A hospital rehabilitation unit needs a gait trainer for people relearning to walk after a stroke or spinal injury. Today two therapists move the legs by hand, and tire before the patient does.

The trainer is room-sized: a raised platform under a gantry, a patient hoist, and a powered exoskeleton for both legs. One therapist must be able to run it, move the unpowered legs by hand, and lower the patient in a power cut. Patients come up an existing ramp on their right, which ends 300 mm above the floor. They are fitted beside it and train further along. Floor and ceiling may not be drilled. Surfaces are wiped with disinfectant daily, and the hospital's own workshop, with plain tools, does the repairs.

The maker is a small machinery builder with machining, sheet-metal, welding and woodworking shops. Moulding, casting, forging, extrusion, printing, spring and coating firms are within a day's reach.

| Item | Target or limit |
|---|---|
| Volume | 5 a year |
| Build cost | US$ 60,000 |
| Patient | 1,550 to 1,920 mm tall, up to 150 kg |
| Weight relief while walking | 70 kg |
| Walking speed | 0.8 m/s |
| Leg to be guided | acts as 5 kg at the ankle |
| Hip; knee | 20° back to 50° forward; 0 to 70° |
| Fitting place to training place | at least 1,000 mm |
| Step up from ramp level | at most 100 mm |
| Platform; standing and walking surfaces | 2,000 N; 1,500 N |
| Handrails, sideways | 1,000 N anywhere |
| Bay; ceiling | 3,600 × 3,400 mm; 3,000 mm |
| Doorway | 1,000 × 2,100 mm |
| Mass | 1,100 kg |
| Supply | one 127 V, 16 A socket |
| Duty | 1,000 h a year; leg drives 2 years between overhauls |
| Standard | IEC 60601-1 |

## Design

## What the patient and the room fix

Thigh and shank each measure about 0.245 of body height, so both links must adjust from 380 to 470 mm. The tallest patient, on a standing surface at 380 mm with 8 mm of stirrup and tread underfoot, reaches 2,308 mm. The rope's outlet therefore sits at 2,400 mm, and the gantry tops out at 2,765 mm.

The hook carries 150 × 9.81 = 1,472 N. With a 900 mm stride at 0.8 m/s, one stride takes 1.13 s. The knee turns up to 25° in an eighth of it, or 178°/s.

## Four choices that shape the machine

| Question | Taken | Rejected | Why |
|---|---|---|---|
| Where to walk | belt on a travelling carriage | plain walkway | a 3.4 m bay leaves room for little more than one stride |
| What holds the rope | boom on the column, hung from a gantry trolley | column alone | strong enough, but a 400 N side pull 2.15 m above a 300 mm track puts 2.9 kN on its blocks, and the sway reaches the hips |
| Weight relief | springs | 80 kg counterweight | a ±20 mm bob at 1.8 Hz needs 80 × 2.5 = 200 N to move the weight; the springs change by 68 N |
| Leg drive | ball screw on a lever | geared motor on each pivot | four more strain-wave gearheads weigh on the cost aim and widen the joints |

## From the ramp to the training place

The carriage runs 1,200 mm on two profile rails in a trench. A 2.4 N·m motor and a 25 mm lead screw push with 2.4 × 2π × 0.9 / 0.025 = 540 N. Carriage and patient, estimated at 450 kg, carry 81 J at 0.6 m/s. With the drive still pushing at its 1,080 N peak over 50 mm, a shock absorber takes 135 J of its rated 150 J. The spinning screw adds 5 J, which leaves under a tenth on an estimated mass: the carriage is to be weighed, and slowed if heavier.

The patient is fitted standing on a foot plate. The hoist takes the weight, the plate is drawn off forward, and the walking belt's surface lies 4 mm below the plate's. A thin 30 mm nose roller and a 60 mm drum motor keep the step to 80 mm.

The drum turns at 300 rpm, which gives 0.97 m/s. Its rated 6 N·m pulls 194 N, enough for 132 kg on the board at an assumed friction of 0.15. A 150 kg patient needs some relief from the start.

## Lifting and unloading on one rope

A 100:1 gearhead turns a drum of 45 mm pitch radius. The patient needs 1,472 × 0.045 = 66 N·m, against 137 N·m rated. The motor's 4 N·m brake holds 400 N·m at the drum.

The rope passes under a moving sheave held by two springs, estimated at 6.8 N/mm each. A screw squeezes them by up to 118 mm: 118 × 13.6 / 2 = 800 N of relief, or 82 kg. The preload drive gives 2,700 N. It needs 2,080 N with the sheave also at its stop.

Hook and lift could press a tall patient's head against the boom. The therapist therefore enters the patient's height in shoes, and the controller follows the pelvis beam, which rises with the patient, and stops both with 10 mm left over the head.

## Hips that follow the walker

The pelvis beam rides a powered lift of ±100 mm. Between them, two springs and a damper let it float another ±100 mm, so the hips rise and fall without the motor. If the patient sags onto the beam, the lift sees an estimated 740 N of beam and legs plus 1,472 N, or 2,210 N, against 2,700 N rated. Each leg slides out by 100 mm for wider hips.

## One actuator, used four times

Hips and knees share one module: a 250 W motor, a 2:1 belt and a 12 × 5 ball screw. Rated force is 0.48 × 2 × 2π × 0.9 / 0.005 = 1,085 N, and the limit is 2,600 N. The lever shrinks to 35 mm at full flexion, leaving 38 N·m rated and 91 N·m peak. The lowest top speed of a joint is 208 mm/s over 55 mm, or 217°/s.

With the longest leg held 24° forward, the hip needs about 32 N·m. That is 19 for the patient's leg and the rest for the orthosis, whose mass is an estimate. Held straight at 60° it needs about 67 N·m, which the drive can give only briefly. The screw has no brake and can be driven backwards, so a therapist should be able to move the leg by hand; the force is to be measured.

Each driven pivot runs in two taper roller bearings, with one steel stop pin that meets the hub 2° past each end of the range. Ankles are passive, with springs that lift the toes.

## A platform that fits through the door

In one piece the deck frame would be 3,176 mm wide, too tall for the door even on edge. It bolts together from modules about 1,460 and 1,710 mm wide. Levelling feet replace floor anchors. Joists 60 mm deep carry 15 mm plywood.

The trolley takes about 1.8 kN, half on each track beam. At midspan that is 910 × 2,355 / 4 = 536 N·m, or about 50 MPa.

## Materials and processes for five a year

| Pieces | Material | Process |
|---|---|---|
| Deck, gantry and column frames | steel S235 | sawn tube, laser-cut plate, welded |
| Deck panels, running board | plywood | routed |
| Casings, canopy, skirts, stirrups | aluminium 5052-H32 | laser, brake |
| Carriage, lift and hoist plates, joint hubs | aluminium 6061-T6 | laser or mill, jig drilling |
| Support posts, boom beam | aluminium 6063-T6 | sawn extrusion |
| Handrails | stainless 304 | sawn, welded, polished |
| Pivot shafts, push rods | stainless 303 | turned |
| Leg covers, head shells | PA12 | sintered |
| Float sleeves, rod glands | acetal | sawn, milled |

Five sets a year cannot repay moulds for the leg covers, so they are printed. Aluminium skins hold the mass down. Pillar skins have one bend per sheet and are bonded in pairs, which keeps folding simple. Rail seats on long tubes are too long for the mill, so the rails are bedded in epoxy to a straightedge.

Motors, screws, rails, bearings, hoist fittings and most electronics are bought. Travel, lift, preload and winch share one 750 W motor type.

## More current than the socket has

Walking peaks at 4 × 15 A for the legs, 12 A for the belt and 40 A for the preload: 112 A at 48 V. The socket cannot give that, so a battery buffers the supply and runs on in a power cut. If that fails too, a red handle lifts the winch brake, and 150 kg sinks at an estimated 70 mm/s. The gearhead's friction may hold a light patient up, so its back-driving torque must be checked.

An energy chain under the deck feeds the column. The knee drives' cables hang in a loop from the pelvis beam and cross behind the thigh. Stop buttons, travel limit switches, safety edges and bumper all act on one safety relay.

## Building and mending it

1. Bolt and level the deck; fit the track, panels and carriage.
2. Add belt, column, lift, hoist and electrical panel, then the column's casing.
3. Raise the gantry, hang the boom, then set its rubber mounts so that they bear.
4. Hang the pelvis beam and the bench-built legs.
5. Fit the gantry's cladding, handrails and landing; wire and test.

The column's rear door unscrews to reach hoist and electrics. Covers come off with ordinary keys.

## Check against the brief

| Target | Verdict |
|---|---|
| 5 a year; cost | no moulds needed; not costed, which needs quotes before release. Screw leg drives, shared motors and printed covers serve it |
| Patient height | tallest met: 470 mm links, 92 mm under the rope outlet and 60 mm under the bar behind it. Shoe soles take 20 to 30 mm and the controller keeps 10 mm, which leaves at least 60 − 30 − 10 = 20 mm to lift the patient off the foot plate; under a boom 50 mm lower, the soles alone would use up the gap. The controller's stop is to be tested. Shortest to be tested: in walking the hips sit 17 to 34 mm below the lift's lowest point, and the float must give that |
| 150 kg | missed where a calf is too wide for its cuff, as told below; met at the winch, 66 of 137 N·m; the whole load path to be proof-tested |
| Relief 70 kg | to be tested, as the springs are estimated: 82 kg, about 75 kg at the low end of a ±20 mm bob, but only 57 kg at the end stop |
| 0.8 m/s | missed for the longest legs, whose toes overreach the belt, as told below; belt speed met, 0.97 m/s; its pull under the heaviest patients and the leg speed peaks to be tested |
| 5 kg leg | to be tested: the drives can hold it at walking angles, on estimated masses, but swinging it takes more; beyond about 40° forward only briefly, as a straight leg at 50° needs about 59 N·m against 47 rated |
| Joint ranges | met: the joints turn from 30° back to 60° forward and from 0 to 90°. With the thigh upright the column behind stops shanks over about 440 mm short of 70°, but 3° forward frees the longest: the ankle is then 470 × (sin 67° − sin 3°) = 408 mm behind the hip, and the column allows 440 × sin 70° = 413 mm. In walking, the knee bends that far only with the thigh further forward |
| 1,000 mm move | met: 1,200 mm |
| Step | met: 80 mm |
| Platform 2,000 N | missed: with the load 100 mm in from a front corner's side edge, joists reach 193 of 235 MPa, and nearer the edge they come close to yield; plywood at the rear outer corners reaches 40 MPa. The joists' front ends need legs on feet of their own, and the plywood an edge joist under each outer corner; how these join the frame and share its load has yet to be worked out, and then tested |
| Surfaces 1,500 N | to be tested: the running board is 15 mm plywood and spans 636 mm between its ledges |
| Handrails | met: posts are 50 × 32 mm hollow bar, and one taking it all sees 1,000 × 1,273 / 10,213 = 125 MPa at its foot and 1,000 × 92 / 785 = 117 MPa in the 20 mm stem under the rail. A push on the landing rail's end adds a tenth, and 304 yields at 205 MPa; a 45 × 5 mm tube and a 16 mm stem would see 224 and 229 MPa. With that tenth, the 80 × 30 mm foot plate sees 1,104 × 1,288 / 9,300 = 153 MPa at its bolts. The sleepers have 3 mm walls, as the same push on a side post would bend 2 mm ones to 210 of 235 MPa; these see 1,000 × 1,335 / 8,780 = 152 MPa |
| Bay; ceiling | met: 3,190 × 3,060 mm; 2,765 mm |
| Doorway | met: largest module 1,710 mm on edge |
| Mass | about 860 kg estimated; to be weighed |
| Supply | 1,500 / 0.8 / 127 = 14.8 A, with 0.8 assumed for losses and power factor; to be measured. Whether the battery stays charged through long sessions is to be tested: with all walking drives at their ratings, 49 A against the supply's 29 A empties its 7.5 Ah in 22 minutes. The mean draw must be worked out, and the battery enlarged if need be |
| Leg drives 2 years | to be tested: the ball screw alone reaches 2.7 years at constant rated force |
| Duty 1,000 h a year | rope and unloader springs bob 6.4 million times a year; their life is to be worked out |
| Disinfectant | to be tested on printed covers, mats, cuffs and straps; the trench covers' fabric must be a coated one |
| One therapist | to be tried in a full session |
| IEC 60601-1 | to be tested |

Two more needs are missed. The model that follows lacks the remedies for these and for the platform, and needs all three before its release. The calf cuff is 141 mm wide inside, because the links leave no more room, so some heavy patients will not fit. The thigh cuff, 158 mm wide inside, must be checked on them too. The links must stand further apart, by a width measured on such patients; stirrups, stance, belt and foot plate widen with them, as at the widest hip setting a stirrup's middle is already only 35 mm inside the belt's edge. The belt is short: at first contact, with the longest legs, the stirrup's toe reaches 64 mm past the nose roller's axis. An unsteady patient could stumble there, so roller, belt, running board, foot plate and the safety edges under them must reach further forward: by 64 mm, which only brings the toe level with the axis, and by a reserve measured on uneven steps. The bearer that holds the safety edges already stands at the chassis's front end, so what carries them further out has yet to be designed.

design.py (build123d, millimetres) builds the pieces and their assembly, and ends with product, the parts list, where each made piece names the folder of its shop programs. Its other words: bodies: what moves as one, the first standing still; joins: how the copies of a body hold; joints: a tree, each at 0 in the pose drawn; stops: copies that meet at the end of a range; loops: pins that close a linkage; couples: gears, screws, belts and cables; springs: their two ends; cables: drawn only; order: each copy with the way it comes from, and how far; show: about six seconds of the product at work; slings: cloth or cord fast to two bodies; carries: the load of its use; yearly: how many are made in a year; spec: the ratings, loads, sizes and flows of such a product; drives: what moves each axis; tools: tool points with their payload. Part 1 of 9:

FILE: design.py
"""Gait rehabilitation trainer: deck, gantry, travelling column, hoist and two powered leg orthoses."""
import functools
import math
from contextlib import contextmanager

from build123d import *


X, Y, Z = Vector(1, 0, 0), Vector(0, 1, 0), Vector(0, 0, 1)
CUT = Mode.SUBTRACT
SIDES = (-1, 1)
HANDS = {1: "left", -1: "right"}  # the patient's own sides

# ISO metric fasteners; every thread without a self-locking nut goes in with medium thread locker
PITCH = {3: 0.5, 4: 0.7, 5: 0.8, 6: 1, 8: 1.25, 10: 1.5, 12: 1.75}
TAP_DRILL = {3: 2.5, 4: 3.3, 5: 4.2, 6: 5, 8: 6.8, 10: 8.5, 12: 10.2}
CLEAR = {3: 3.4, 4: 4.5, 5: 5.5, 6: 6.6, 8: 9, 10: 11, 12: 13.5}
CAP_HEAD = {3: 5.5, 4: 7, 5: 8.5, 6: 10, 8: 13, 10: 16, 12: 18}
HEX_KEY = {3: 2.5, 4: 3, 5: 4, 6: 5, 8: 6, 10: 8, 12: 10}
LOCK_NUT = {4: (7, 3.2, 5), 5: (8, 4.7, 6.2), 6: (10, 5.2, 7), 8: (13, 6.8, 9.2), 10: (16, 8.4, 11.4), 12: (18, 10.8, 14.4)}  # flats, hexagon, height
FLANGE_NUT = (14.2, 1.1, 9.1)  # M6, DIN 6926: its flange, the flange's edge, and its height
SHOULDER_THREAD = {6: (5, 9.5), 8: (6, 11), 10: (8, 13)}  # ISO 7379: each shoulder's thread and its length
SHEET_SCREW, SHEET_PILOT, SHEET_CLEAR, CASING_SCREW_L = 4.2, 3.3, 5, 13
LEAD_IN = 0.5
SKIN, SKIN_BEND = 1.5, 2  # folded aluminium casings: thickness, inside radius

# Size 20 profile rail
RAIL_W, RAIL_H, RAIL_WAIST, RAIL_PITCH, RAIL_SEAT = 20, 17.5, 14.6, 60, 9
BLOCK_H, BLOCK_W, BLOCK_L, BLOCK_STEEL, BLOCK_GAP = 30, 44, 77.5, 50.5, 4.6
BLOCK_ALONG, BLOCK_ACROSS, BLOCK_THREAD = 36, 32, 6

# Deck
DECK_X, DECK_Y, DECK_Z, DECK_JOINT = 1200, (-1110, 1940), 300, 90
MAT_T, PLY_T, SCREW_SINK = 3, 15, 5
PLY_Z = (DECK_Z - MAT_T - PLY_T, DECK_Z - MAT_T)
TRENCH_X, TRENCH_Y, TRIM_W = 210, (-1050, 1890), 30
LANDING_X, LANDING_Y = (-1900, -DECK_X), (-480, 1400)  # the building's ramp joins its far side
SLEEPER, JOIST, DECK_LEG, RAIL_BED = (80, 40, 3), (40, 60, 1.5), (30, 30, 2), (40, 60, 2)  # wide, high, wall
SLEEPER_UNDER, LONG_SLEEPER_X, LONG_SLEEPERS_Y, SLEEPER_CAP_T = 35, (-1890, 1280), (-360, 430, 1360), 3
SLEEPER_TOP = SLEEPER_UNDER + SLEEPER[1]
SPLIT_X, SPLICE_W, SPLICE_T, SPLICE_BOLTS = -430, 140, 6, 114  # the frame parts here, into modules 1460 and 1710 wide
FEET_X, FOOT_BUSH_D = (-1700, -1110, -280, 280, 1110), 20
FOOT_BASE, FOOT_H, FOOT_STUD, FOOT_HEX = 50, 28, 50, (17, 7)  # levelling foot M12
JOISTS_X, LANDING_JOISTS_X, JOIST_INSET = (232, 620, 1008), (-1340, -1765), 10
JOIST_Z = PLY_Z[0] - JOIST[1]
DECK_SCREWS_Y = {"front": (-1060, 40), "rear": (140, 1000, 1900)}
RIM_JOISTS_X, RIM_SCREW_OFFSET, RIM_SCREWS_Y = {-1: -1195, 1: 1155}, 9, {"front": (-430, 40), "rear": (140, 1350)}  # under the panels' side edges; one carries the landing's edge too
BUTT_STRAP, BUTT_SCREWS, WOOD_PILOT = (340, 120), (170, 60), 2.8  # ties the front and the rear panel together between two joists
GUSSET_T, GUSSET_REACH, GUSSET_LEG, GUSSET_HOLE = 5, 250, 20, ((-55, 170), 90)  # 1 kN on the landing's rail: 65 MPa in a gusset, 125 in each joist
TREAD, TREAD_PITCH, TREAD_COUNT, MAT_SEAM = (200, 4), (220, 45), (3, 40), 3  # the landing mat's slots, each for a row of small ones
LANDING_SCREW_PITCH, SKIRT_LOW, SKIRT_END = 1600, 120, 120

# Travel axis, in the trench
TRAVEL = (-700, 500)  # forward is positive
TRACK_X, BED_TOP, BED_Y, TRAVEL_RAIL_L = 150, 220, (-785, 1625), 2320
RAIL_PAD = (30, 5)  # welded strip that takes a rail's threads; too long for the mill, so every long rail is bedded in epoxy to a straightedge
BED_UNDER = BED_TOP - RAIL_PAD[1] - RAIL_BED[1]
CROSS_PLATE, CROSS_PLATES_Y, FRAME_EARTH_X = (340, 70, 10), (-260, 1185), 105
TRAVEL_SCREW_Y, TRAVEL_SCREW_Z = (-270, 1150), BED_UNDER + 40
SHOCK_X, SHOCK_D, SHOCK_L, SHOCK_STROKE, SHOCK_CAP, SHOCK_NUT = -75, 25, 150, 50, 15, 8  # 81 J of carriage and patient stop with 3 kN
SHOCK_GAP, SHOCK_LUG, SHOCK_LUG_AT = 2, (50, 12), 95  # from the range's end to the absorber's cap, and from there to its lug
SWITCH_D, SWITCH_L, SWITCH_NUT, SWITCH_GAP = 12, 50, (17, 4), 2  # inductive limit switches, sure of 4.8 on aluminium and 4.3 on stainless steel
SWITCH_TAB, SWITCH_TAB_Z, SWITCH_PAST = (40, 30, 3), 206, 8
WAY_COVER_W, WAY_COVER_Z, SLAT_PITCH, SLAT_WALL, LEDGE = 416, (281, 296), 25, 1.5, (15, 5)  # the walk-on covers of the trench
CASSETTE, CASSETTE_SCREWS, END_BAR_W, END_BAR_T, END_BAR_TAB, END_BAR_SCREWS = 220, (15, 205), 370, 13, 30, 220  # 1400 of cover on a 40 core rolls up to 200 across
CASSETTE_ACCESS = 24  # a cassette's screws and their driver pass a joist's outer wall, and clamp its inner wall only
CHAIN_X, CHAIN_END, CHAIN_INSIDE, CHAIN_ENDS_Y = 88, (66, 24, 24), (50, 18), {"frame": 860, "column": 754}  # the energy chain
TRAY_W, TRAY_H, TRAY_Y = 80, 25, (100, 1660)

# Gantry
FLANGE, FLANGE_T, PAD_T, FLANGE_BOLTS, FLANGE_VENT = 160, 8, 12, 126, 84
POST, POST_Z = (100, 100, 2), (SLEEPER_TOP + PAD_T + FLANGE_T, 2635)
CROSS_BEAM_Z = POST_Z[1] + FLANGE_T + PAD_T + POST[1] / 2
SOFFIT_Z, BRACKET_T, BRACKET_W, BRACKET_LEG = 2440, 2, 50, 75
ROOF_Z = CROSS_BEAM_Z + POST[1] / 2 + BRACKET_T
PORTALS = {  # pillar from and to in x; middle and depth in y; post and beam brackets in x
    "rear": dict(x=(820, 1200), y=1625, depth=430, post=905, brackets=(300, 730, 880)),
    "front": dict(x=(1020, 1200), y=-730, depth=480, post=1110, brackets=(300, 1080)),
}
PILLAR_BRACKETS_Z, CASING_LIP, LID_T, LID_SCREW_INSET = (400, 2000), 30, 1, 40
SLOT_X, CANOPY_FLAT, CANOPY_X, CANOPY_EDGE_Z, CANOPY_SCREWS = 140, 215, 775, 2655, (-840, -420, 0, 420, 840)
CANOPY_Y = (PORTALS["front"]["y"] + PORTALS["front"]["depth"] / 2, PORTALS["rear"]["y"] - PORTALS["rear"]["depth"] / 2)
CANOPY_L, CANOPY_SLOPE = CANOPY_Y[1] - CANOPY_Y[0] - 2, math.degrees(math.atan2(CANOPY_EDGE_Z - SOFFIT_Z, CANOPY_X - CANOPY_FLAT))
CANOPY_CLEAT, CREASE_GAP, CANOPY_LID_SCREWS = (45, 80), 0.6, (-400, 0, 400)  # a cleat's legs and length; the lid is in two halves
EDGE_SETBACK = SKIN + SKIN_BEND + 1  # a pillar sheet's cut edge lies flat on its neighbour's lip, behind the round of the corner
TRACK_BEAM, TRACK_BEAM_Y = (50, 80, 2), (PORTALS["front"]["y"] - 50, PORTALS["rear"]["y"] + 50)
WING_STANDOFF, WING_STANDOFF_Z = (15, 30, 1.5), (-36, 14)  # holds a canopy wing off its beam, 16 clear of the trolley
TRACK_BEAM_X, TRACK_BEAM_Z = SLOT_X - WING_STANDOFF[0] - TRACK_BEAM[0] / 2, CROSS_BEAM_Z - POST[1] / 2 - TRACK_BEAM[1] / 2
TOP_RAIL_L, TOP_RAIL_Y = 1480, 360
CRUSH_TUBE = (20, 4)  # diameter and wall
SLOT_END, SLOT_END_SCREWS, TRACK_CAP_T = (2 * TRACK_BEAM_X + TRACK_BEAM[0], 65, 3), 36, 4  # the plate across the far end of the canopy's slot
PILLAR_SILLS = (35, 15)  # the deck's opening for a rear post runs on to this far from the pillar's outer side and front
PLINTH_W, PLINTH_H = 8, 6  # the trim round a rear pillar's foot

# Handrails
HANDRAIL_D, HANDRAIL_WALL, HANDRAIL_Z, LOW_RAIL_Z, LOW_RAIL_OFFSET = 45, 1.5, 1390, 925, 60
RAIL_POST_TOP, RAIL_POST_X, RAIL_POST_OFFSET, RAIL_POST_D, RAIL_POST_WALL, RAIL_PIN_D = 1290, 1230, 70, 50, 9, 20
SIDE_RAIL_Y, LANDING_RAIL_X, LANDING_POSTS_X = (-483, 1403), (-1900, -1208), (-1840, -1265)
RAIL_FOOT, RAIL_FOOT_T, RAIL_FOOT_BOLTS, RAIL_FOOT_PAD, RAIL_CAP_T, RAIL_END_T = 80, 30, (36, 44), 100, 8, 3
RAIL_FOOT_Z, RAIL_FOOT_VENT = SLEEPER_TOP + PAD_T, 25

# Monitor and pendant
MOUNT_Z, MONITOR, MONITOR_AT, VESA = (1730, 1830), (375, 315, 40), (995, 920, 1780), 100
GROMMET_HOLE, ARM_T = 25, 22
PENDANT_CLIP_Z = sum(MOUNT_Z) / 2 - ARM_T
PENDANT, PENDANT_AT, PILLAR_GROMMET, PILLAR_STOP = (55, 50, 200), (968, 1280, 1455), (860, 1660), (1040, 1620)

# Carriage and foot plate
CHASSIS_W, CHASSIS_Y, CHASSIS_T, CHASSIS_BLOCKS_Y = 380, (-260, 900), 15, (-130, 545, 770)
CHASSIS_Z = BED_TOP + BLOCK_H
TRAVEL_NUT_Y, NUT_BRACKET_X, NUT_BRACKET_T, NUT_BRACKET_BOLTS = 365, (-95, 50), 30, (-80, -38, 38)
PROFILE_CELL, PROFILE_CORE = 45, 10  # T-slot extrusion 45 x 135
PROFILE_WALL, PROFILE_CHAMBER, PROFILE_CORNER = 3, 20, 7  # its hollows, between the cells and in the corners
BEARER, BEARERS_Y, BEARER_SINK, COLUMN_BOLTS_X = (700, 45, 20), (600, 880), 13, 175
PLATE_W, PLATE_Y, PLATE_Z, PLATE_T, PLATE_EDGE, PLATE_BEND = 730, (-270, 930), 380, 4, 20, 5
PLATE_SEAM, PLATE_PULL = 500, 950  # the foot plate ends here, and is drawn off forward to uncover the walking belt
MAINS_HOLE, MAINS_HOLE_D = (CHAIN_X, 800), 60
POST_H = PLATE_Z - PLATE_T - BEARER[2] - CHASSIS_Z - CHASSIS_T
TOE_GUARD, TOE_GUARD_X, GUARD_SCREWS_Y = (25, 25, 2), 337.5, 16  # closes the gap under each side to 31, IEC 60601-1; its screws stand behind each bearer's middle
SAFETY_EDGE, SAFETY_EDGE_X, SAFETY_EDGE_SCREWS = (252, (-9, 14)), 196, 180  # the same under the front, where a toe trips it
BUMPER, BUMPER_SCREWS, EDGE_LEAD_Y = (700, 150, 50), ((-250, 0, 250), -30), 16  # across the back: it trips at a touch and gives 110, and the carriage stops in 80

# Walking belt, under the foot plate
WALK_Z, WALK_W, WALK_T, ROLLER_L = PLATE_Z - PLATE_T, 640, 2, 650
NOSE_ROLLER, DRUM_MOTOR = [(y, WALK_Z - WALK_T - r, r) for y, r in ((-239, 15), (485, 30))]  # y, z, radius
NOSE_AXLE, NOSE_PLAY, TAKE_UP, DRUM_SHAFT, DRUM_FLATS = 12, 0.5, 5, 20, 12
BELT_SIDE_X, BELT_SIDE_T, BELT_SIDE_FRONT, BELT_SIDE_UNDER = 338, 10, -260, 310
BELT_SIDE_DROP, BELT_SIDE_RAMP = 5, 10  # the sides lie this far under the belt's top, and the stirrups of wide-set hips pass over them
RUNNER_W, RUNNER_Y = 15, (-255, 485)  # the foot plate's rubber runners, which fill that drop
BELT_BEARERS_Y, BELT_BEARER_Z, BELT_BEARER_SCREWS = (-215, 545), 324, 24
BELT_POST_H = BELT_BEARER_Z - BEARER[2] / 2 - CHASSIS_Z - CHASSIS_T
BOARD_Y, BOARD_LEDGE, BOARD_LEDGE_SCREWS = (-217, 451), (20, 12), (-270, -90, 90, 270)
BOARD_LEDGE_Z = WALK_Z - WALK_T - PLY_T - BOARD_LEDGE[1] / 2

# Column
COLUMN_X, COLUMN_Y, COLUMN_TOP, END_PLATE_T = 355, (560, 920), 2120, 5
COLUMN_SEAM, COLUMN_FACET = 1650, (312, 760)  # above the seam the sides draw in: to this x at the front, from this y
FACET_RUN = (Vector(COLUMN_X, COLUMN_FACET[1]) - Vector(COLUMN_FACET[0], COLUMN_Y[0])).normalized()
UPRIGHT_TUBE, UPRIGHT_X, UPRIGHT_Y = (50, 100, 5), 230, (640, 740)
HEAD_BEAM, MAST_CABLE_Y, EARTH_Z, CASING_EARTH_Y = (100, 50, 4), 660, 1150, 850
BASE_W, BASE_T, BASE_WINDOW = 530, 8, ((-140, 140), (605, 875))
FOOT_TUBE, FOOT_TUBE_Y = (50, 30, 3), (575, 910)  # under each upright, from bearer to bearer: 36 MPa at the drive's peak, 100 in a buffer stop
UPRIGHT_FOOT = PLATE_Z + BASE_T + FOOT_TUBE[1]
TOP_PLATE, ROOF_SCREWS = (2 * UPRIGHT_X + UPRIGHT_TUBE[0], 228), (360, 200)
HOOD_X, HOOD_FRONT, HOOD_H, HOOD_NOSE, HOOD_SCREWS = (65, 180), 445, 68, 24, ((95, 428), (150, 428))  # over the air inlet
AIR_INLETS_X = range(83, 164, 16)
COLUMN_BRACKETS, DOOR_SCREWS_Z, DOOR_STOP = ((FOOT_TUBE_Y[0], 415), (UPRIGHT_Y[0], 2070)), (480, 1250, 2020), (-250, 1500)
MAST, MAST_Y, MAST_TOP, MAST_CAP_T = (200, 200, 4), 720, 2350, 10
HEAD_X, HEAD_Y, HEAD_Z, HEAD_SEAM, HEAD_WALL = (20, 250), 400, (1795, 2055), 1893, 4
HEAD_WINDOW, HEAD_SLIT = ((75, 163), (1920, 1988)), ((82, 192), 2003)
DISPLAY_AT = (-sum(HEAD_WINDOW[0]) / 2, sum(HEAD_WINDOW[1]) / 2)
HEAD_SCREWS = {"upper": ((40, 2035), (225, 1915)), "lower": ((40, 1815), (205, 1872)), "spine": ((0, 1815), (0, 2035))}

# Screw drives of travel, lift and preload: z runs along the screw from its shoulder
LARGE_MOTOR = (80, 150, 70, 90, 19, 35, 5)
DRIVE_BLOCK, DRIVE_BLOCK_L, DRIVE_BLOCK_BOLTS, DRIVE_BOLTS_AT = 80, 90, (62, 40), -35
THRUST_LARGE, CAP_SCREWS, CAP_T = (15, 32, 18), 36, 5  # angular-contact pair 7002
END_BEARING_W, END_SUPPORT_L, END_COLLAR_D = 9, 20, 19  # the travel screw's far bearing, 6002; its collar bears on the inner ring only
END_FLOAT = (END_SUPPORT_L - END_BEARING_W) / 2  # the outer ring slides this far each way
CIRCLIP_GROOVE, CIRCLIP_T, CIRCLIP_LUG, CIRCLIP_GAP = (14.3, 1.1), 1, 3.6, 3.3  # DIN 471, 15 x 1
COUPLING_D, COUPLING_Z = 40, (-79, -31)
SHORT_SCREW = dict(d=20, lead=5, length=290, body=36, flange=58, thick=10, flats=44, circle=47, nut=51, bolts=(0, 45, 135, 180, 225, 315))  # DIN 69051 form B
LONG_SCREW = dict(d=25, lead=25, length=TRAVEL_SCREW_Y[1] - TRAVEL_SCREW_Y[0], body=47, flange=74, thick=12, flats=49, circle=60, nut=77, bolts=(30, 150, 210, 330))

# Lift and sprung float
LIFT, FLOAT, CROUCH = 100, 100, 42
LIFT_RAIL_L, LIFT_RAIL_Z, LIFT_SHOULDER = 1000, 1205, 700
LIFT_Y, SLIDE_T = UPRIGHT_Y[0] + DRIVE_BLOCK / 2, 12
SLIDE_Y = (UPRIGHT_Y[0] - BLOCK_H - SLIDE_T, UPRIGHT_Y[0] - BLOCK_H)
YOKE_Z, SHELF_Z, SHELF, SHELF_BOLTS = 850, 1170, (240, 105, 30), (-105, -42, 42, 105)
FLOAT_ROD_X, FLOAT_ROD_D, FLOAT_ROD_SINK, FLOAT_SLEEVE_D, FLOAT_STOP_T = 75, 16, 20, 35, 5
FLOAT_SPRING, FLOAT_SPRING_FREE = (50, 5), 432
CARRIAGE_BLOCKS_Z, SPACERS, SPACER_D = (1185, 1435), ((-75, 1260), (-75, 1420), (75, 1260), (75, 1420)), 30
SHUTTER, SHUTTER_SCREWS = (50, 20, 1020), 84
STRUT_X, STRUT_Z, STRUT_BODY_L, STRUT_EYE, STRUT_OFF = 150, (YOKE_Z, 1445), 420, (18, 23), 14  # the float's damper, and opposite it its position sensor
DAMPER_D, FLOAT_SENSOR_D, STRUT_ROD_D = 22, 18, 8

# Pelvis beam
WING_X, WING_Y, WING_Z, WING_SEAM, BEAM_T = 540, (320, 552), (1110, 1590), 1385, 10
BEAM_FACE, WING_SCREWS_X = WING_Y[1] - BEAM_T, (-480, -220, 220, 480)
WIDEN, WIDTH_RAIL_L, WIDTH_RAIL_GAP, CLAMP_OFFSET = 100, 180, 180, 120
ROOT_BOLTS, ROOT_H = 76, 110
BACK_PAD, BACK_PAD_Y, BACK_PAD_Z, STALK_D, BACK_BOARD_T = (220, 200, 20), 95, 1400, 35, 5
LEG_BOX, LEG_BOX_AT, WING_GROMMET = (90, 60, 50), (170, 1190), (17, 420)

# Hoist
ROPE_D, ROPE_Y, HOOK_Y, SHEAVE_PITCH, SHEAVE_GAP = 8, 790, 82, 100, 50
WINCH = (-210, 700)  # rope paid out
BOOM_T, BOOM_Y, BOOM_UNDER, SHEAVE_Z = 10, (40, 820), 2420, 2510
BOOM_CROWN, BOOM_NOTCH, BOOM_WINDOWS_Y, BOOM_WINDOW_Z, BOOM_WINDOW_D = 2580, (205, 670), (350, 440, 530, 620), 2480, 56
BOOM_BEAM_Y, BOOM_BEAM_UNDER = (165, 615), BOOM_UNDER - PROFILE_CELL  # the T-slot beam that stiffens the two plates sideways
BEAM_CLEAT, CLEAT_NUTS, CLEAT_SCREWS, CLEAT_SCREWS_Z = (25, 4, 400), (-180, 0, 180), (-150, -50, 50, 150), 15
CORNER_BRACKET, CORNER_HOLE = (45, 42, 5), 33  # leg, width, thickness; its screws from the corner
APRON_W, APRON_Y, APRON_T = 210, (325, 480), 2
NOSE_BAR, NOSE_LUG, NOSE_BAR_SCREWS = (224, 20), (30, 2368, 2412), 110  # width and thickness; its lugs' width, from and to in z
BOOM_DUCT, BOOM_DUCT_SCREWS, DUCT_SLOT = (40, 30, 2, 400), (-170, 170), (8, 25)  # base, walls, thickness, length; a slot's width and pitch
BOOM_ANGLE, BOOM_BOLTS = (50, 6, 180), (-70, 0, 70)
KEEPER_D, KEEPER_WALL, KEEPER_R = 10, 1.5, 62.5  # keeps a slack rope in each sheave
FAIRLEAD, FAIRLEAD_Z, FAIRLEAD_SCREWS_Y = (160, 20), BOOM_UNDER - 20, (50, 130)
FAIRLEAD_HOLE, FAIRLEAD_R = 50, 8  # the hook's thimble passes
TROLLEY_Y, TROLLEY_PLATE, TROLLEY_Z = 260, (2 * TRACK_BEAM_X + BLOCK_W + 4, 90), TRACK_BEAM_Z - TRACK_BEAM[1] / 2 - RAIL_PAD[1] - BLOCK_H
TROLLEY_GAP, TROLLEY_MOUNT = 5, (30, 44, 7)  # the boom hangs under the trolley in rubber mounts: body, flange, its height
BOOM_TOP = TROLLEY_Z - BOOM_T - TROLLEY_GAP
BOOM_STOP = (135, (2320, 2368), 5)  # on the mast's top edge: width, from and to in z, thickness
HOOK_Z, FERRULE_D = (1965, 2180), 16
HOOK_SWITCH = (-FERRULE_D / 2 - SWITCH_GAP, FAIRLEAD_Z + 62)  # the switch sees the ferrule above the highest that the hook works at
FERRULE_GUIDE, GUIDE_THROAT, GUIDE_MOUTH, GUIDE_SCREWS = (SHEAVE_GAP - 1, 82, 31), (FERRULE_D + 2, 4), 44, (36, 68)  # brings the ferrule to within 1 of its line
LOAD_PIN_L, LOAD_PIN_PLAY, PIN_KEEPER, PIN_KEEPER_SCREWS, PIN_KEEPER_ANGLE = 80, 0.5, ((3, 25), 46, 3), (16, 30), 45
HOIST_PLATE_Z, HOIST_T, HOIST_BOLTS_Z = (1200, 2100), 10, (1230, 1400, 1570, 1740, 1910, 2080)
HOIST_FACE = UPRIGHT_Y[1] + HOIST_T
UNLOADER_X, GUIDE_ROD, GUIDE_ROD_Z, ROD_GAP = SHEAVE_PITCH / 2, (20, 375), 1230, 203
SPRING_SEAT, SPRING_PAD, UNLOADER_STOP_GAP = 5, 76, 64  # a seat's depth, and the round end of the bar that holds it; the stops stand between the springs
ROD_MOUNT, ROD_MOUNT_BOLTS, UNLOADER_BAR = (60, 25), 40, (ROD_GAP + SPRING_PAD, SHEAVE_GAP, 40)
SHEAVE_BAR_Z, PRELOAD_BAR_Z, HANGER_DROP, HANGER_T = 1310, 1550, 85, 5
UNLOAD, PRELOAD, UNLOADER_STOP, UNLOADER_SPRING, UNLOADER_SPRING_FREE = 35, (-70, 10), (8.5, 20, 25), (70, 6.5), 258
DRUM_PITCH, DRUM_L, DRUM_FLANGE, DRUM_WEB, DRUM_BORE, WINCH_Z = 90, 74, 4, 10, 25, 1980
ROPE_ANCHOR, ROPE_TURNS = DRUM_L - 11, 5.5  # three turns stay on the drum with the hook right down
WINCH_X = SHEAVE_PITCH + DRUM_PITCH / 2
RELEASE_LEVER, RELEASE_AT = 115, 125  # the winch brake's hand lever: its eye from the motor's axis and from its flange
RELEASE_STEM, RELEASE_PULL, RELEASE_BUSH_L = 7, 20, 52  # the handle that pulls it
RELEASE_Y, RELEASE_Z, ADJUSTER_L, SHEATH_D = 830, WINCH_Z - RELEASE_LEVER, 20, 5  # it sits in the casing's fixed side, and its Bowden cable is set with the door off
GEARHEAD_D, GEARHEAD_L, GEARHEAD_FLANGE, GEARHEAD_BOLTS, GEARHEAD_OUT, DRUM_BOLTS = 116, 35, (146, 10), 132, 15, 44
DRUM_RIM = DRUM_PITCH + 18
SHROUD_GAP, SHROUD_WALL, SHROUD_FEET, SHROUD_FOOT_H = 1.5, 3, [polar(80, a) for a in (30, 150, 270)], 22  # 6.5 over the rope, so that no turn can cross another or pass a flange
SHROUD_WINDOW = (127, 165)  # the angles between which the rope leaves

# Electrical panel: each unit's width, height, depth and places
PANEL_X, PANEL_Z, PANEL_T, PANEL_SCREWS_Z, UNIT_TAB = 335, (424, 1110), 4, (433, 865), 16
PANEL_FACE = UPRIGHT_Y[1] + PANEL_T
UNITS = {"Servo drive": ((40, 140, 100), [(x, 1010) for x in (-310, -175, -115, -55, 55, 115, 175, 310, 0)]),
         "Computer": ((190, 120, 60), [(-190, 760)]), "Motion controller": ((100, 100, 60), [(-25, 760)]),
         "Safety relay": ((23, 100, 110), [(190, 760)]), "Contactor": ((45, 80, 90), [(290, 760)]),
         "Drive supply": ((127, 200, 84), [(170, 540)]), "Logic supply": ((97, 159, 30), [(-20, 540)]), "Braking resistor": ((40, 150, 22), [(295, 540)])}
TRANSFORMER, TRANSFORMER_AT = (200, 90), (-180, 540)
BATTERY, BATTERY_AT, BATTERY_GLAND = (140, 240, 90), (128, 570), 102  # on the panel's front
DUCT, DUCT_Z = (660, 30, 60), 905
AMPLIFIER, AMPLIFIER_AT, AMPLIFIER_HOLES, AMPLIFIER_SOCKETS, STANDOFF_L = (86, 52), (105, 760), (76, 42), (20, 20), 10
INLET_BOX, INLET_AT, GLAND_D, LUG = (110, 160, 70), (1700, 1150), 25, (22, 3.2, 0.8)
STOP_HOLE, STOP_DEPTH = 22.5, 45  # IEC 60947-5-1

# Leg orthoses
HIP_Z, THIGH, SHANK, SOLE = 1340, 430, 430, 80
LEG_X, UPRIGHT = 185, 95  # the leg's middle; from there to its outer and its inner link
LINK_X = LEG_X + UPRIGHT
POSE = {1: (0, 3), -1: (6, 3)}
HIP_BACK, SWING, OVERRUN = 30, 90, 2  # hip extension; each joint's sweep; further to the hard stops
TOES_UP, TOES_DOWN, TOES_POSE = 20, 45, 0
LINK_RANGE = (380, 470)  # thigh and shank telescope, for patients 1550 to 1920 tall
ADJUST = [length - THIGH for length in LINK_RANGE]
TUBE, TUBE_WALL, TUBE_ENDS, HIP_TUBE_ENDS = 35, 2.5, (45, 263), (45, 245)  # measured from the pivot above
BAR, BAR_END = 29.7, 270  # the bar that slides in the tube
BAR_PLAY = (TUBE - 2 * TUBE_WALL - BAR) / 2
CHEEK_BOLTS, CALF_SCREWS, TUBE_COVER_SCREWS, COVER_FOOT, SIDE_BOX_SCREW = (60, 100), (131, 155, 179), (68, 93, 106), 150, 145
HEAD_GROOVE = (9, 4.5)  # in the ankle bar, for the heads of the calf band's screws
CHEEK_PIN, TUBE_SPACER, RIVET_NUT_HOLE, RIVET_NUT_HEAD, WASHER = 8, (8.2, 14, 29.8), 6, 1, (8.4, 16, 1.6)
CLAMP_SCREWS, CLAMP_SLOT_W = (218, 256), 8.4  # from the pivot below
INNER_HUB, INNER_T, INNER_ENDS = 32, 20, (-14, 136)  # the inner thigh link
INNER_CRANK, INNER_CRANK_Z = (22.5, 44.5), (24, 56)  # its upper part stands off, to make room for the thigh

# Joint module, the same at hips and knees: z runs along the bar, y toward the actuator
HUB_R, LAND_W, LAND_ENDS, LAND_SCREWS, BAND_SCREWS = 27, 37.2, (60, 116), (68, 108), (82, 94)
HUB_RELIEF, HUB_RELIEF_Z = 8, (116, 126, 166, 182)  # under the hip arm, for the knee drive of the shortest thigh at full extension
PIVOT_D, PIVOT_SEAT, PIVOT_CUP, PIVOT_WIDTH = 20, 42, 12, 15  # taper roller bearing 32004, ISO 355
PRESS = 0.03  # interference of cups (P7) and dowels
DOWEL_D, DOWEL_L, LAND_DOWELS = 6, 45, ((-9, 75), (9, 101))
CHEEK_T, CHEEK_R, LEVER_R, STOP_BOSS_R, TAIL_R = 8, 22, 13, 12, 15
FORK = TUBE / 2 + CHEEK_T
LEVER, LEVER_START = 55, -43
STOP_D, STOP_END_D, STOP_R = 10, 8, 36
STOP_START = 90 + math.degrees(math.asin((BAR + STOP_D) / 2 / STOP_R)) + OVERRUN
SHAFT_HEAD, SHAFT_HEAD_T, SHAFT_PLAIN, SHAFT_L = 34, 4, 49, 59
SHAFT_PIN_D, SHAFT_PIN_L, SHAFT_PIN_R = 3, 10, 13.5  # clocks the shaft, and with it the magnet, to the cheek
PIN_SLOT, PIN_SLOT_W = [(SHAFT_PIN_R + s * 0.5, 0) for s in SIDES], SHAFT_PIN_D + 0.05  # radial, so that only the shaft locates
MAGNET_D, MAGNET_T = 6, 3
TRUNNION, TRUNNION_T, DRIVE_COVER_SCREWS = (50, 242), 5, ((42, 142), (46, 166))
TRUNNION_X = LAND_W / 2 + TRUNNION_T
SENSOR_X, SENSOR_BOARD, SENSOR_HOLES, BOARD_T = 32.5, (20, 30), 23, 1.6
SENSOR_CAP_D, SENSOR_DECK, SENSOR_ARM_W, SENSOR_FOOT, LIMITER_D = 42, (38, 42), 24, 5, 8
SENSOR_CABLE_X = SENSOR_DECK[0] - 2

# Linear actuator: z runs from the trunnion to the rod end
BARREL, BARREL_ENDS, BARREL_BORE, BARREL_FLOOR, BARREL_SCREWS = 35, (-14, 122), 25, 7, 25
KEY_TRAVEL, SHOE_W, SHOE_FLAT, SHOE_T = (15, 97), 8, 6, 3
KEY_SLOT, KEY_SLOT_W = (KEY_TRAVEL[0] - SHOE_FLAT / 2, KEY_TRAVEL[1] + SHOE_FLAT / 2), SHOE_W + 0.3
GLAND_T, GLAND_SPIGOT = 10, 1.5
MOTOR_PLATE_W, MOTOR_PLATE_Y, MOTOR_PLATE_BACK, MOTOR_SEAT, MOTOR_STEP = 62, (-27, 84), -33, -26, 19.5
SMALL_MOTOR = (60, 95, 50, 70, 14, 30, 4)  # flange, length, pilot, bolt circle, shaft, its length, screws
BELT_PITCH, BELT_W, BELT_CENTRES, SCREW_TEETH, MOTOR_TEETH = 3, 9, 51.2, 48, 24  # HTD 3M, 213 long
PULLEYS = {"Screw pulley": (SCREW_TEETH, 22, 8), "Motor pulley": (MOTOR_TEETH, 24, SMALL_MOTOR[4])}  # teeth, hub, bore
BELT_TAKE_UP = 1.5  # the motor slides this far each way to tension the belt
PULLEY_Z, PULLEY_W, PULLEY_FLANGE, PULLEY_HUB = -39, 12.7, 1.2, 7.5
BELT_COVER_H, BELT_COVER_SCREWS, BELT_COVER_SLOPE = 30, ((-26, 16), (26, 16)), (30, 19)
THRUST_SMALL = (10, 26, 16)  # angular-contact pair 7000
LEG_SCREW_D, LEG_SCREW_L, LEG_LEAD, LEG_NUT_D, LEG_NUT_L, LEG_NUT_NOSE, KEY_AT = 12, 133, 5, 24, 30, 16, 7
ROD_D, ROD_L, ROD_BORE_L = 20, 97, 82
CELL_D, CELL_L, CELL_STUD, JAM_NUT, EYE_SPACER = 25, 17, 15, (16, 5), (10.2, 14)
EYE_L, EYE_D, EYE_W, BALL_D, BALL_W = 43, 26, 10.5, 19, 14  # rod end M10, ISO 12240-4

# Cuffs and foot
BAND_W, BAND_T, BAND_BEND, BAND_NOSE = 25, 8, 12, 13
SHELL_T, SHELL_R, SHELL_FLAT, SHELL_WRAP, LINER_T = 4, 54, 10, 100, 3
CALF_W, CALF_BACK, CALF_H, CALF_T = 2 * UPRIGHT - TUBE, 82, 70, 4  # the calf band is the cuff itself, and fills the room between the links: 147 inside, 141 in its liner
THIGH_SHELL_R, THIGH_SHELL_H, THIGH_SHELL_AT = 77, 70, (-23, -5)  # 158 wide inside its liner
CLIP_X, CLIP_D, CLIP_RISE, CLIP_T = -85, 12, 23, 1.5  # the knee cables' clip on the thigh band
RIVET_PITCH, STRAP_T, ANKLE_PAD = 12, 2, (70, 10)
ANKLE_SCREWS, ANKLE_STOP_R, ANKLE_PIN = (72, 84), 25, 6
STIRRUP_T, STIRRUP_BEND, EAR_R, SOLE_Y, SOLE_WING = 4, 5, 48, (-100, 50), 140
TREAD_T = 4  # the rubber under a stirrup
GAIT = [(14, 3, -11), (9, 6, -3), (2, 5, 3), (-5, 6, 11), (-11, 14, 18), (4, 34, 19), (22, 52, 18), (24, 28, 6)]  # hip, knee and ankle at each eighth of a stride of 900, from heel strike
STIRRUP_X = UPRIGHT + BAR_PLAY - 18
ANKLE_SLEEVE_BORE, ANKLE_SLEEVE_D, ANKLE_SLEEVE_L, ANKLE_FLANGE = 8.2, 14, 35, (24, 1.5)  # clamped to the stirrup, it leaves the bar 0.65 of side play each way
FOOT_STRAP_Z, FOOT_SLOT_Z = -58, -42
LIFTER_X, LIFTER_LOW, LIFTER_HIGH, LIFTER_D, LIFTER_WIRE, LIFTER_FREE = 23, (-40, -10), (-8, 103), 12.5, 1.8, 95
LIFTER_STEP, LIFTER_PEG = 9, (14, 33)  # three holes for each post: 3.2, 4.5 or 5.9 N m a foot
LIFTER_HOOK = (ANKLE_PIN + LIFTER_WIRE) / 2  # from a peg's axis to the wire that goes round it

# Leg housings: x points away from the leg, the front is -y
COVER_WALL, COVER_BACK, NEST = 3, 25, 3.5
# Rows of z, and how far the skin reaches toward the leg, forward, and away from the leg; a housing that slides into the next lies NEST inside its rows
COVER_ROWS = {
    "Upper thigh cover": [(-260, 33, 67, 52), (-250, 37, 73, 57), (-195, 38, 73, 58), (-130, 34, 73, 53), (-104, 32, 66, 48), (-86, 31, 57, 45), (-70, 30, 46, 43)],
    "Lower thigh cover": [(36, 36, 66, 51), (44, 40, 72, 52), (108, 41, 72, 54), (117, 33, 67, 51.5), (220, 33, 67, 51.5)],
    "Inner thigh cover": [(2, 48, 62, 22), (14, 50, 70, 24), (134, 60, 70, 36), (186, 60, 70, 36)],
    "Upper shank cover": [(-300, 32, 64, 72), (-215, 35, 64, 70), (-140, 38, 64, 60), (-56, 37, 64, 49), (-40, 32, 50, 43)],
    "Lower shank cover": [(28, 29, 60, 74), (38, 32, 64, 77), (79, 32, 64, 71.5), (150, 32, 64, 69), (180, 32, 64, 67)],
    "Inner shank cover": [(-300, 32, 64, 52), (-215, 36, 64, 52), (-125, 38, 64, 49), (-100, 37, 62, 47), (-84, 33, 57, 46)],
    "Inner ankle cover": [(28, 29, 60, 50), (38, 32, 64, 52), (180, 32, 64, 51.5)],
}
# Raised boxes on a housing's far side: from and to in z, from and to in y, their top in x
COVER_BOXES = {
    "Upper thigh cover": [((-252, -150), (-30, 22), 64)],
    "Lower thigh cover": [((62, 112), (-34, -8), 60)],
    "Upper shank cover": [((-298, -212), (-30, 22), 92), ((-204, -150), (-26, 18), 74)],
    "Lower shank cover": [((32, 76), (-26, 20), 89)],
    "Inner shank cover": [((-296, -205), (-28, 22), 66)],
}
# Slanted ribs: z, and the share of the facet that each crosses
COVER_RIBS = {
    "Upper thigh cover": [(-140, 0.6), (-162, 0.8), (-186, 0.9), (-210, 0.9), (-234, 0.7)],
    "Lower thigh cover": [(92, 0.8), (68, 0.6)],
    "Inner thigh cover": [(104, 0.9), (78, 0.9), (52, 0.9)],
    "Upper shank cover": [(-70, 0.6), (-88, 0.6), (-108, 0.6), (-130, 0.6), (-152, 0.6), (-194, 0.9), (-220, 0.9), (-248, 0.9), (-278, 0.9)],
    "Lower shank cover": [(68, 0.6), (50, 0.5)],
    "Inner shank cover": [(-152, 0.6), (-194, 0.9), (-214, 0.9), (-236, 0.9), (-258, 0.9), (-280, 0.7)],
    "Inner ankle cover": [(66, 0.7)],
}
SUNK_RIBS = {"Lower thigh cover": [(132, 0.8), (154, 0.8)], "Lower shank cover": [(92, 0.6), (114, 0.6)], "Inner ankle cover": [(92, 0.7), (114, 0.7)]}  # where one slides into the next
COVER_SEAMS = {"Upper shank cover": (-177, -175), "Inner shank cover": (-177, -175), "Lower thigh cover": (163, 169), "Inner thigh cover": (135, 141)}
COVER_CROWNS = {"Inner thigh cover": ((-56, 186), (40, 146)), "Inner shank cover": ((-2, -84), (54, -132))}  # x and z of the line that slopes a top down, away from the leg
SCREW_LINE, BOSS_D, COVER_BOSS_D, COVER_SCREW_L, COVER_GRIP = -10, 9, 12, 45, 35  # grip: from a sunk screw's head to the tube
HUB_COVER_SCREWS, ANKLE_COVER_SCREWS, INNER_COVER_SCREWS = (50, 101), (42, 66), (66, 122)
INNER_COVER_X = 38
STRIP, STRIP_SCREWS, STRIP_SCREW = (22, 118), [(-6.5, z) for z in (-45, 0, 45)], (2.2, 4.5)
STRIPS_AT = {"Upper thigh cover": [(-13, -190)], "Inner thigh cover": [(-29, 74)], "Upper shank cover": [(-16, -116), (-12, -237)], "Inner shank cover": [(-12, -237)]}
GUARD_R, GUARD_ARC, HIP_GUARD_R, HIP_GUARD_ARC = (43, 45.5), (116, 228), (42, 44.5), (114, 285)  # the guards over the stop pins
RIB_D, RIB_SINK, RIB_SLANT = 5, 1.2, 20
DRIVE_COVER_X, DRIVE_COVER_Y, DRIVE_COVER_Z, DRIVE_COVER_SLOPE = 38, (28, 143), (99, 313), (43, 27)
DRIVE_COVER_CHIN = (36, 56)
ARM_NOTCH = (51, 72, 266)  # in its slope, for the hip arm: width, from y, from z; the belt cover fills it
HIP_COVER_X, HIP_COVER_Y, HIP_COVER_LOW, HIP_COVER_CHIN = 48, (-57, 241), -20, 20
HIP_STOP = (18, 20)  # the patient's stop button, on the left hip cover
BOLSTER_X, BOLSTER_BACK, BOLSTER_PAD, BOLSTER_STEP = -100, 60, 10, 33
HIP_NOSE_R, BOLSTER_R, HIP_CROWN_R = 22, 26, 10
BOLSTER_ROWS = [(-20, -76, -12, 5, 12), (-12, -75, -10, 14, 30), (10, -73, -3, 24, 49), (36, -72, 1, 26, 54)]  # its rounded chin
HIP_BOX_X, HIP_BOX_Y, HIP_BOX_Z, HIP_BOX_TONGUE, HIP_BOX_BEVEL = (-85, 145), (246, 316), (-120, 170), 6, 10
FOOT_COVER_SCREWS = ((-5, -68), (25, -68))
FOOT_COVER_X, FOOT_COVER_REAR, FOOT_COVER_TOP = (-22, 58), -52, 2
FOOT_GUIDE_T, FOOT_GUIDE_SCREWS, GUIDE_BOSS_L = 4, ((-82, -64), (-64, -26)), 12

# Mannequin and harness: rows of z, middle x, middle y, half width, half depth
TORSO_ROWS = [(1084, 0, -24, 22, 30), (1100, 0, -22, 58, 66), (1150, 0, -16, 122, 94), (1210, 0, -13, 190, 102), (1262, 0, -12, 210, 102), (1305, 0, -13, 192, 105), (1348, 0, -15, 168, 110), (1400, 0, -15, 168, 110),
              (1480, 0, -17, 166, 111), (1600, 0, -22, 182, 112), (1700, 0, -20, 196, 98), (1755, 0, -15, 190, 72), (1790, 0, -12, 105, 58), (1805, 0, -12, 62, 54)]
HEAD_ROWS = [(1780, 0, -14, 56, 52), (1850, 0, -18, 56, 54), (1875, 0, -34, 58, 72), (1920, 0, -32, 74, 88), (1990, 0, -26, 86, 98), (2045, 0, -24, 83, 96), (2085, 0, -22, 62, 72), (2106, 0, -22, 30, 36), (2110, 0, -22, 10, 12)]
SLEEVE_ROWS = [(1258, 296, -150, 42, 42), (1370, 294, -135, 47, 47), (1500, 288, -108, 52, 50), (1600, 266, -68, 54, 54), (1700, 246, -28, 58, 60), (1745, 228, -20, 46, 52), (1768, 212, -18, 20, 26)]
HAND_ROWS = [(-240, 0, -16, 8, 10), (-208, 0, -14, 17, 25), (-138, 0, -8, 25, 37), (-78, 0, -5, 26, 35), (-33, 0, -2, 26, 26), (0, 0, 0, 29, 30)]  # from the wrist
THUMB_ROWS, HAND_TURN = [(-173, 0, -52, 6, 6), (-148, 0, -48, 11, 11), (-98, 0, -34, 14, 14), (-58, 0, -14, 10, 10)], 25
SHOULDER, ARMS_UP = (198, -20, 1710), 70
LEG_ROWS = [(-350, 0, 0, 43, 44), (-260, 0, 0, 50, 48), (-170, 0, 8, 56, 60), (-90, 0, 0, 56.5, 51.5), (0, 0, 0, 56.5, 51.5), (50, 0, 0, 56.5, 51.5), (120, -1, 2, 56.5, 60),
            (185, -5, -3, 60, 72), (235, -16, -8, 71, 84), (285, -30, -9, 79, 89), (330, -40, -8, 76, 86), (360, -46, -6, 68, 77)]  # from the knee
FOOT_ROWS = [(-87, 0, -80, 44, 128), (-72, 0, -79, 47, 130), (-54, 0, -56, 44, 106), (-30, 0, -24, 37, 70), (-5, 0, -4, 33, 44), (30, 0, 0, 30, 33), (60, 0, 0, 31, 33)]  # from the ankle
HIP_SEAM = [(20, 275), (100, 192, 60), (111, 138, 30), (200, 80, 40), (260, 78)]  # each thigh turns on this cone about the hip's axis: x, radius
SHIRT_T, SHIRT_HEM, SHIRT_BUTTONS_Z, SHIRT_NECK = 7, [(0, 1215), (16, 1150), (70, 1158), (125, 1200)], (1290, 1390, 1490, 1590), [(0, 1738), (44, 1806)]
PELVIC_BELT_Z, PELVIC_BELT_REACH, PELVIC_BELT_SCREWS = 1385, (150, -112), 120  # it runs under the shirt
KNEE_BALL, ANKLE_PEG, FULLNESS, WEBBING_W, WEBBING_T = 48, 135, 2.4, 44, 3
SHOULDER_STRAP = [(160, 1340), (158, 1490), (95, 1660), (88, 1800)]
CHEST_STRAP_Z, RISER_FOOT, SHOULDER_KEEPER_AT, SHOULDER_KEEPER_LEAN = 1680, 1715, (91, -97, 1735), (32, 9)
LEG_LOOP_Z, LEG_TAIL_Y, TAIL_KEEPER, TAIL_KEEPER_AT = 300, -106, (42, 16), (-51, 287)  # from the knee
LEG_TAIL = [(-118, -110), (-74, -116), (-26, 330), (-70, 334)]

# Cables
POWER_D, MOTOR_D, BUS_D, STOP_LEAD_D, EARTH_D, SENSOR_D, WIRING_Y = 10, 8, 6, 5, 4, 2.8, 890
TRAIL_LANES = {"mains": (-18, POWER_D), "travel": (-6, POWER_D), "monitor": (5, BUS_D), "pendant": (13, BUS_D), "stops": (21, BUS_D)}  # from the energy chain's middle
TRAIL_Z, TRAIL_BEND_Y = (SLEEPER_TOP + SKIN + CHAIN_END[2] / 2, CHASSIS_Z - CHAIN_END[2] / 2), 370
PILLAR_RUNS = {"mains": (965, -68, 122), "earth": (980, -68, 148), "monitor": (856, -72, 135), "pendant": (864, -64, 135), "stops": (930, -79, 142)}  # x, y from the post, height under the deck
TRUNK_LANES, TRUNK_Y, TRUNK_LOW = (165, 177, 189, 198), (650, 725), 920  # the hanging loops to the pelvis


# ---------------------------------------------------------------- sketch and feature helpers

def span(size, middle=0):
    return middle - size / 2, middle + size / 2


def polar(r, degrees):
    return r * math.cos(math.radians(degrees)), r * math.sin(math.radians(degrees))


def corners(a, b, middle=(0, 0)):
    """The four points of an a x b pattern."""
    return [(u, v) for u in span(a, middle[0]) for v in span(b, middle[1])]


def facing(point, z, x=None):
    """A place at point with its z axis along z."""
    z = Vector(z)
    x = Vector(x) if x is not None else Y if abs(z.X) > 0.9 else X
    return Location(Plane(point, x_dir=x - z * (x.dot(z) / z.dot(z)), z_dir=z))


def outline(points):
    """Sketch: a polygon through (u, v) or (u, v, corner radius)."""
    ends, edges = [], []
    for k, p in enumerate(points):
        here = Vector(p[:2])
        if len(p) < 3 or not p[2]:
            ends.append((here, None, here))
            continue
        a, b = ((Vector(q[:2]) - here).normalized() for q in (points[k - 1], points[(k + 1) % len(points)]))
        half = math.acos(a.dot(b)) / 2
        reach = p[2] / math.tan(half)
        ends.append((here + a * reach, here + (a + b).normalized() * (p[2] / math.sin(half) - p[2]), here + b * reach))
    for (start, middle, end), (after, _, _) in zip(ends, ends[1:] + ends[:1]):
        if middle is not None:
            edges.append(Edge.make_three_point_arc(start, middle, end))
        if (after - end).length > 1e-6:
            edges.append(Edge.make_line(end, after))
    return Face(Wire(edges))


def oblong(us, vs, r=0):
    """Sketch: a rectangle between two pairs of limits."""
    return outline([(us[0], vs[0], r), (us[1], vs[0], r), (us[1], vs[1], r), (us[0], vs[1], r)])

def bosses(circles):
    """Sketch: the outline drawn anticlockwise round bosses (u, v, radius)."""
    pairs = list(zip(circles, circles[1:] + circles[:1]))
    turns = [math.atan2(b[1] - a[1], b[0] - a[0]) - math.acos((a[2] - b[2]) / math.dist(a[:2], b[:2])) for a, b in pairs]
    rim = lambda c, t: Vector(c[0] + c[2] * math.cos(t), c[1] + c[2] * math.sin(t))
    edges = []
    for (a, b), t, after in zip(pairs, turns, turns[1:] + turns[:1]):
        edges += [Edge.make_line(rim(a, t), rim(b, t)), Edge.make_three_point_arc(rim(b, t), rim(b, t + (after - t) % math.tau / 2), rim(b, after))]
    return Face(Wire(edges))


def slot(a, b, width):
    return bosses([(*a, width / 2), (*b, width / 2)])


def beside(points, gap):
    """An open line moved to its left."""
    runs = [(Vector(b) - Vector(a)).normalized() for a, b in zip(points, points[1:])]
    lefts = [Vector(-d.Y, d.X) for d in runs[:1] + runs + runs[-1:]]
    moved = [Vector(p) + (a + b) * (gap / (1 + a.dot(b))) for p, a, b in zip(points, lefts, lefts[1:])]
    return [(p.X, p.Y) for p in moved]


def folded(points, t=SKIN, r=SKIN_BEND):
    """Sketch: the section of a sheet whose outside runs anticlockwise through points."""
    bent = lambda line, radius: [line[0], *[(*p, radius) for p in line[1:-1]], line[-1]]
    return outline(bent(points, r + t) + bent(beside(points, t), r)[::-1])


def pad(sketch, axis, limits, mode=Mode.ADD):
    """Extrudes a sketch between two limits along x (sketch in y, z), y (in x, z) or z (in x, y)."""
    plane, way = {"x": (Plane.YZ, X), "y": (Plane.XZ, Y), "z": (Plane.XY, Z)}[axis]
    low, high = sorted(limits)
    extrude(sketch.moved(Location(way * low) * plane.location), amount=high - low, dir=way, mode=mode)


def block(xs, ys, zs, mode=Mode.ADD):
    pad(oblong(xs, ys), "z", zs, mode)


def box_tube(w, h, wall, axis, limits):
    """Aluminium box section."""
    pad(oblong(span(w), span(h)), axis, limits)
    pad(oblong(span(w - 2 * wall), span(h - 2 * wall)), axis, limits, CUT)


def steel_tube(w, h, wall, axis, limits):
    """Cold-formed hollow section, EN 10219."""
    pad(oblong(span(w), span(h), 2 * wall), axis, limits)
    pad(oblong(span(w - 2 * wall), span(h - 2 * wall), wall), axis, limits, CUT)


def turned(profile, mode=Mode.ADD):
    """Revolves (radius, z) points about z."""
    revolve(outline(profile).moved(Plane.XZ.location), Axis.Z, mode=mode)


def rounds(points, way, d, length, mode=Mode.ADD):
    with Locations(*[facing(p, way) for p in points]):
        Cylinder(d / 2, length, align=(Align.CENTER, Align.CENTER, Align.MIN), mode=mode)


def disc(d, limits, mode=Mode.ADD):
    rounds([(0, 0, min(limits))], Z, d, abs(limits[1] - limits[0]), mode)


def holes(points, way, d, depth):
    rounds(points, way, d, depth, CUT)


def tapped(points, way, m, depth):
    """Blind threads, drilled three pitches deeper."""
    holes(points, way, m, depth)
    holes(points, way, TAP_DRILL[m], depth + 3 * PITCH[m])


def lead_in(points, way, d, size=LEAD_IN):
    with Locations(*[facing(p, way) for p in points]):
        Cone(d / 2 + size, d / 2, size, align=(Align.CENTER, Align.CENTER, Align.MIN), mode=CUT)


def at_x(x, points):
    return [(x, u, v) for u, v in points]


def at_y(y, points):
    return [(u, y, v) for u, v in points]


def at_z(z, points):
    return [(u, v, z) for u, v in points]


def other_hand(part):
    with BuildPart() as twin:
        add(part.mirror(Plane.YZ))
    return twin.part


def sleeve(bore, d, length):
    with BuildPart() as ring:
        disc(d, (0, length))
        disc(bore, (0, length), CUT)
    return ring.part


# ---------------------------------------------------------------- standard parts

def make_screw(kind, d, length):
    """ISO 4762 cap screw, ISO 7380 button screw, or pan-head tapping screw."""
    r, tip = d / 2, min(0.12 * d, 0.6)
    shank = [(0, -length), (r - tip, -length), (r, tip - length), (r, 0)]
    with BuildPart() as screw:
        if kind == "Cap screw":
            head, top, key = CAP_HEAD[d] / 2, d, HEX_KEY[d]
            turned([*shank, (head, 0), (head, 0.9 * d), (head - 0.09 * d, top), (0, top)])
        elif kind == "Button screw":
            top, key = 0.55 * d, {4: 2.5, 10: 6}[d]
            turned([*shank, (0.95 * d, 0), (0.95 * d, 0.08 * d), (0.86 * d, 0.22 * d), (0.39 * d, top), (0, top)])
        else:
            top, key = 0.83 * d, 0.55 * d
            turned([(0, -length), (0.1 * d, -length), (r, 0.8 * d - length), (r, 0), (0.95 * d, 0), (0.95 * d, 0.48 * d), (0.62 * d, top), (0, top)])
        with BuildSketch(Plane.XY.offset(top)):
            RegularPolygon(key / 2, 6, major_radius=False)
        extrude(amount=-0.55 * top, mode=CUT)
    return screw.part


def make_nut(m):
    """ISO 10511 nylon-insert nut."""
    flats, hexagon, height = LOCK_NUT[m]
    with BuildPart() as nut:
        with BuildSketch():
            RegularPolygon(flats / 2, 6, major_radius=False)
        extrude(amount=hexagon)
        turned([(0, hexagon), (0.47 * flats, hexagon), (0.4 * flats, height), (0, height)])
        disc(m, (0, height), CUT)
    return nut.part


def make_flange_nut():
    """DIN 6926 M6, with nylon insert; its flange bears round a cheek pin's reamed hole."""
    (flange, edge, height), (flats, _, plain) = FLANGE_NUT, LOCK_NUT[6]
    with BuildPart() as nut:
        turned([(0, 0), (flange / 2, 0), (flange / 2, edge), (0.6 * flats, height - plain), (0, height - plain)])
        add(make_nut(6).moved(Pos(0, 0, height - plain)))
        disc(6, (0, height), CUT)
    return nut.part


def hex_nut(m, flats, height):
    with BuildPart() as nut:
        with BuildSketch():
            RegularPolygon(flats / 2, 6, major_radius=False)
        extrude(amount=height)
        disc(m, (0, height), CUT)
    return nut.part


def ring_nut(m, d, height):
    """Slotted bearing lock nut."""
    with BuildPart() as nut:
        add(sleeve(m, d, height))
        with PolarLocations(d / 2, 4):
            Box(3, 4, 2 * height, mode=CUT)
    return nut.part


def shoulder_screw(d, length):
    """ISO 7379; the shoulder seats on z = 0."""
    m, threaded = SHOULDER_THREAD[d]
    with BuildPart() as screw:
        disc(m, (-threaded, 0))
        disc(d - 0.04, (0, length))
        disc(CAP_HEAD[d], (length, length + 0.7 * d))
        with BuildSketch(Plane.XY.offset(length + 0.7 * d)):
            RegularPolygon(d / 4, 6, major_radius=False)
        extrude(amount=-0.4 * d, mode=CUT)
    return screw.part


def flanged_bush(bore, length, flange):
    """ISO 3547 wrapped bush; the flange seats on z = 0."""
    with BuildPart() as bush:
        disc(bore + 2, (1 - length, 0))
        disc(flange, (0, 1))
        disc(bore, (1 - length, 1), CUT)
    return bush.part
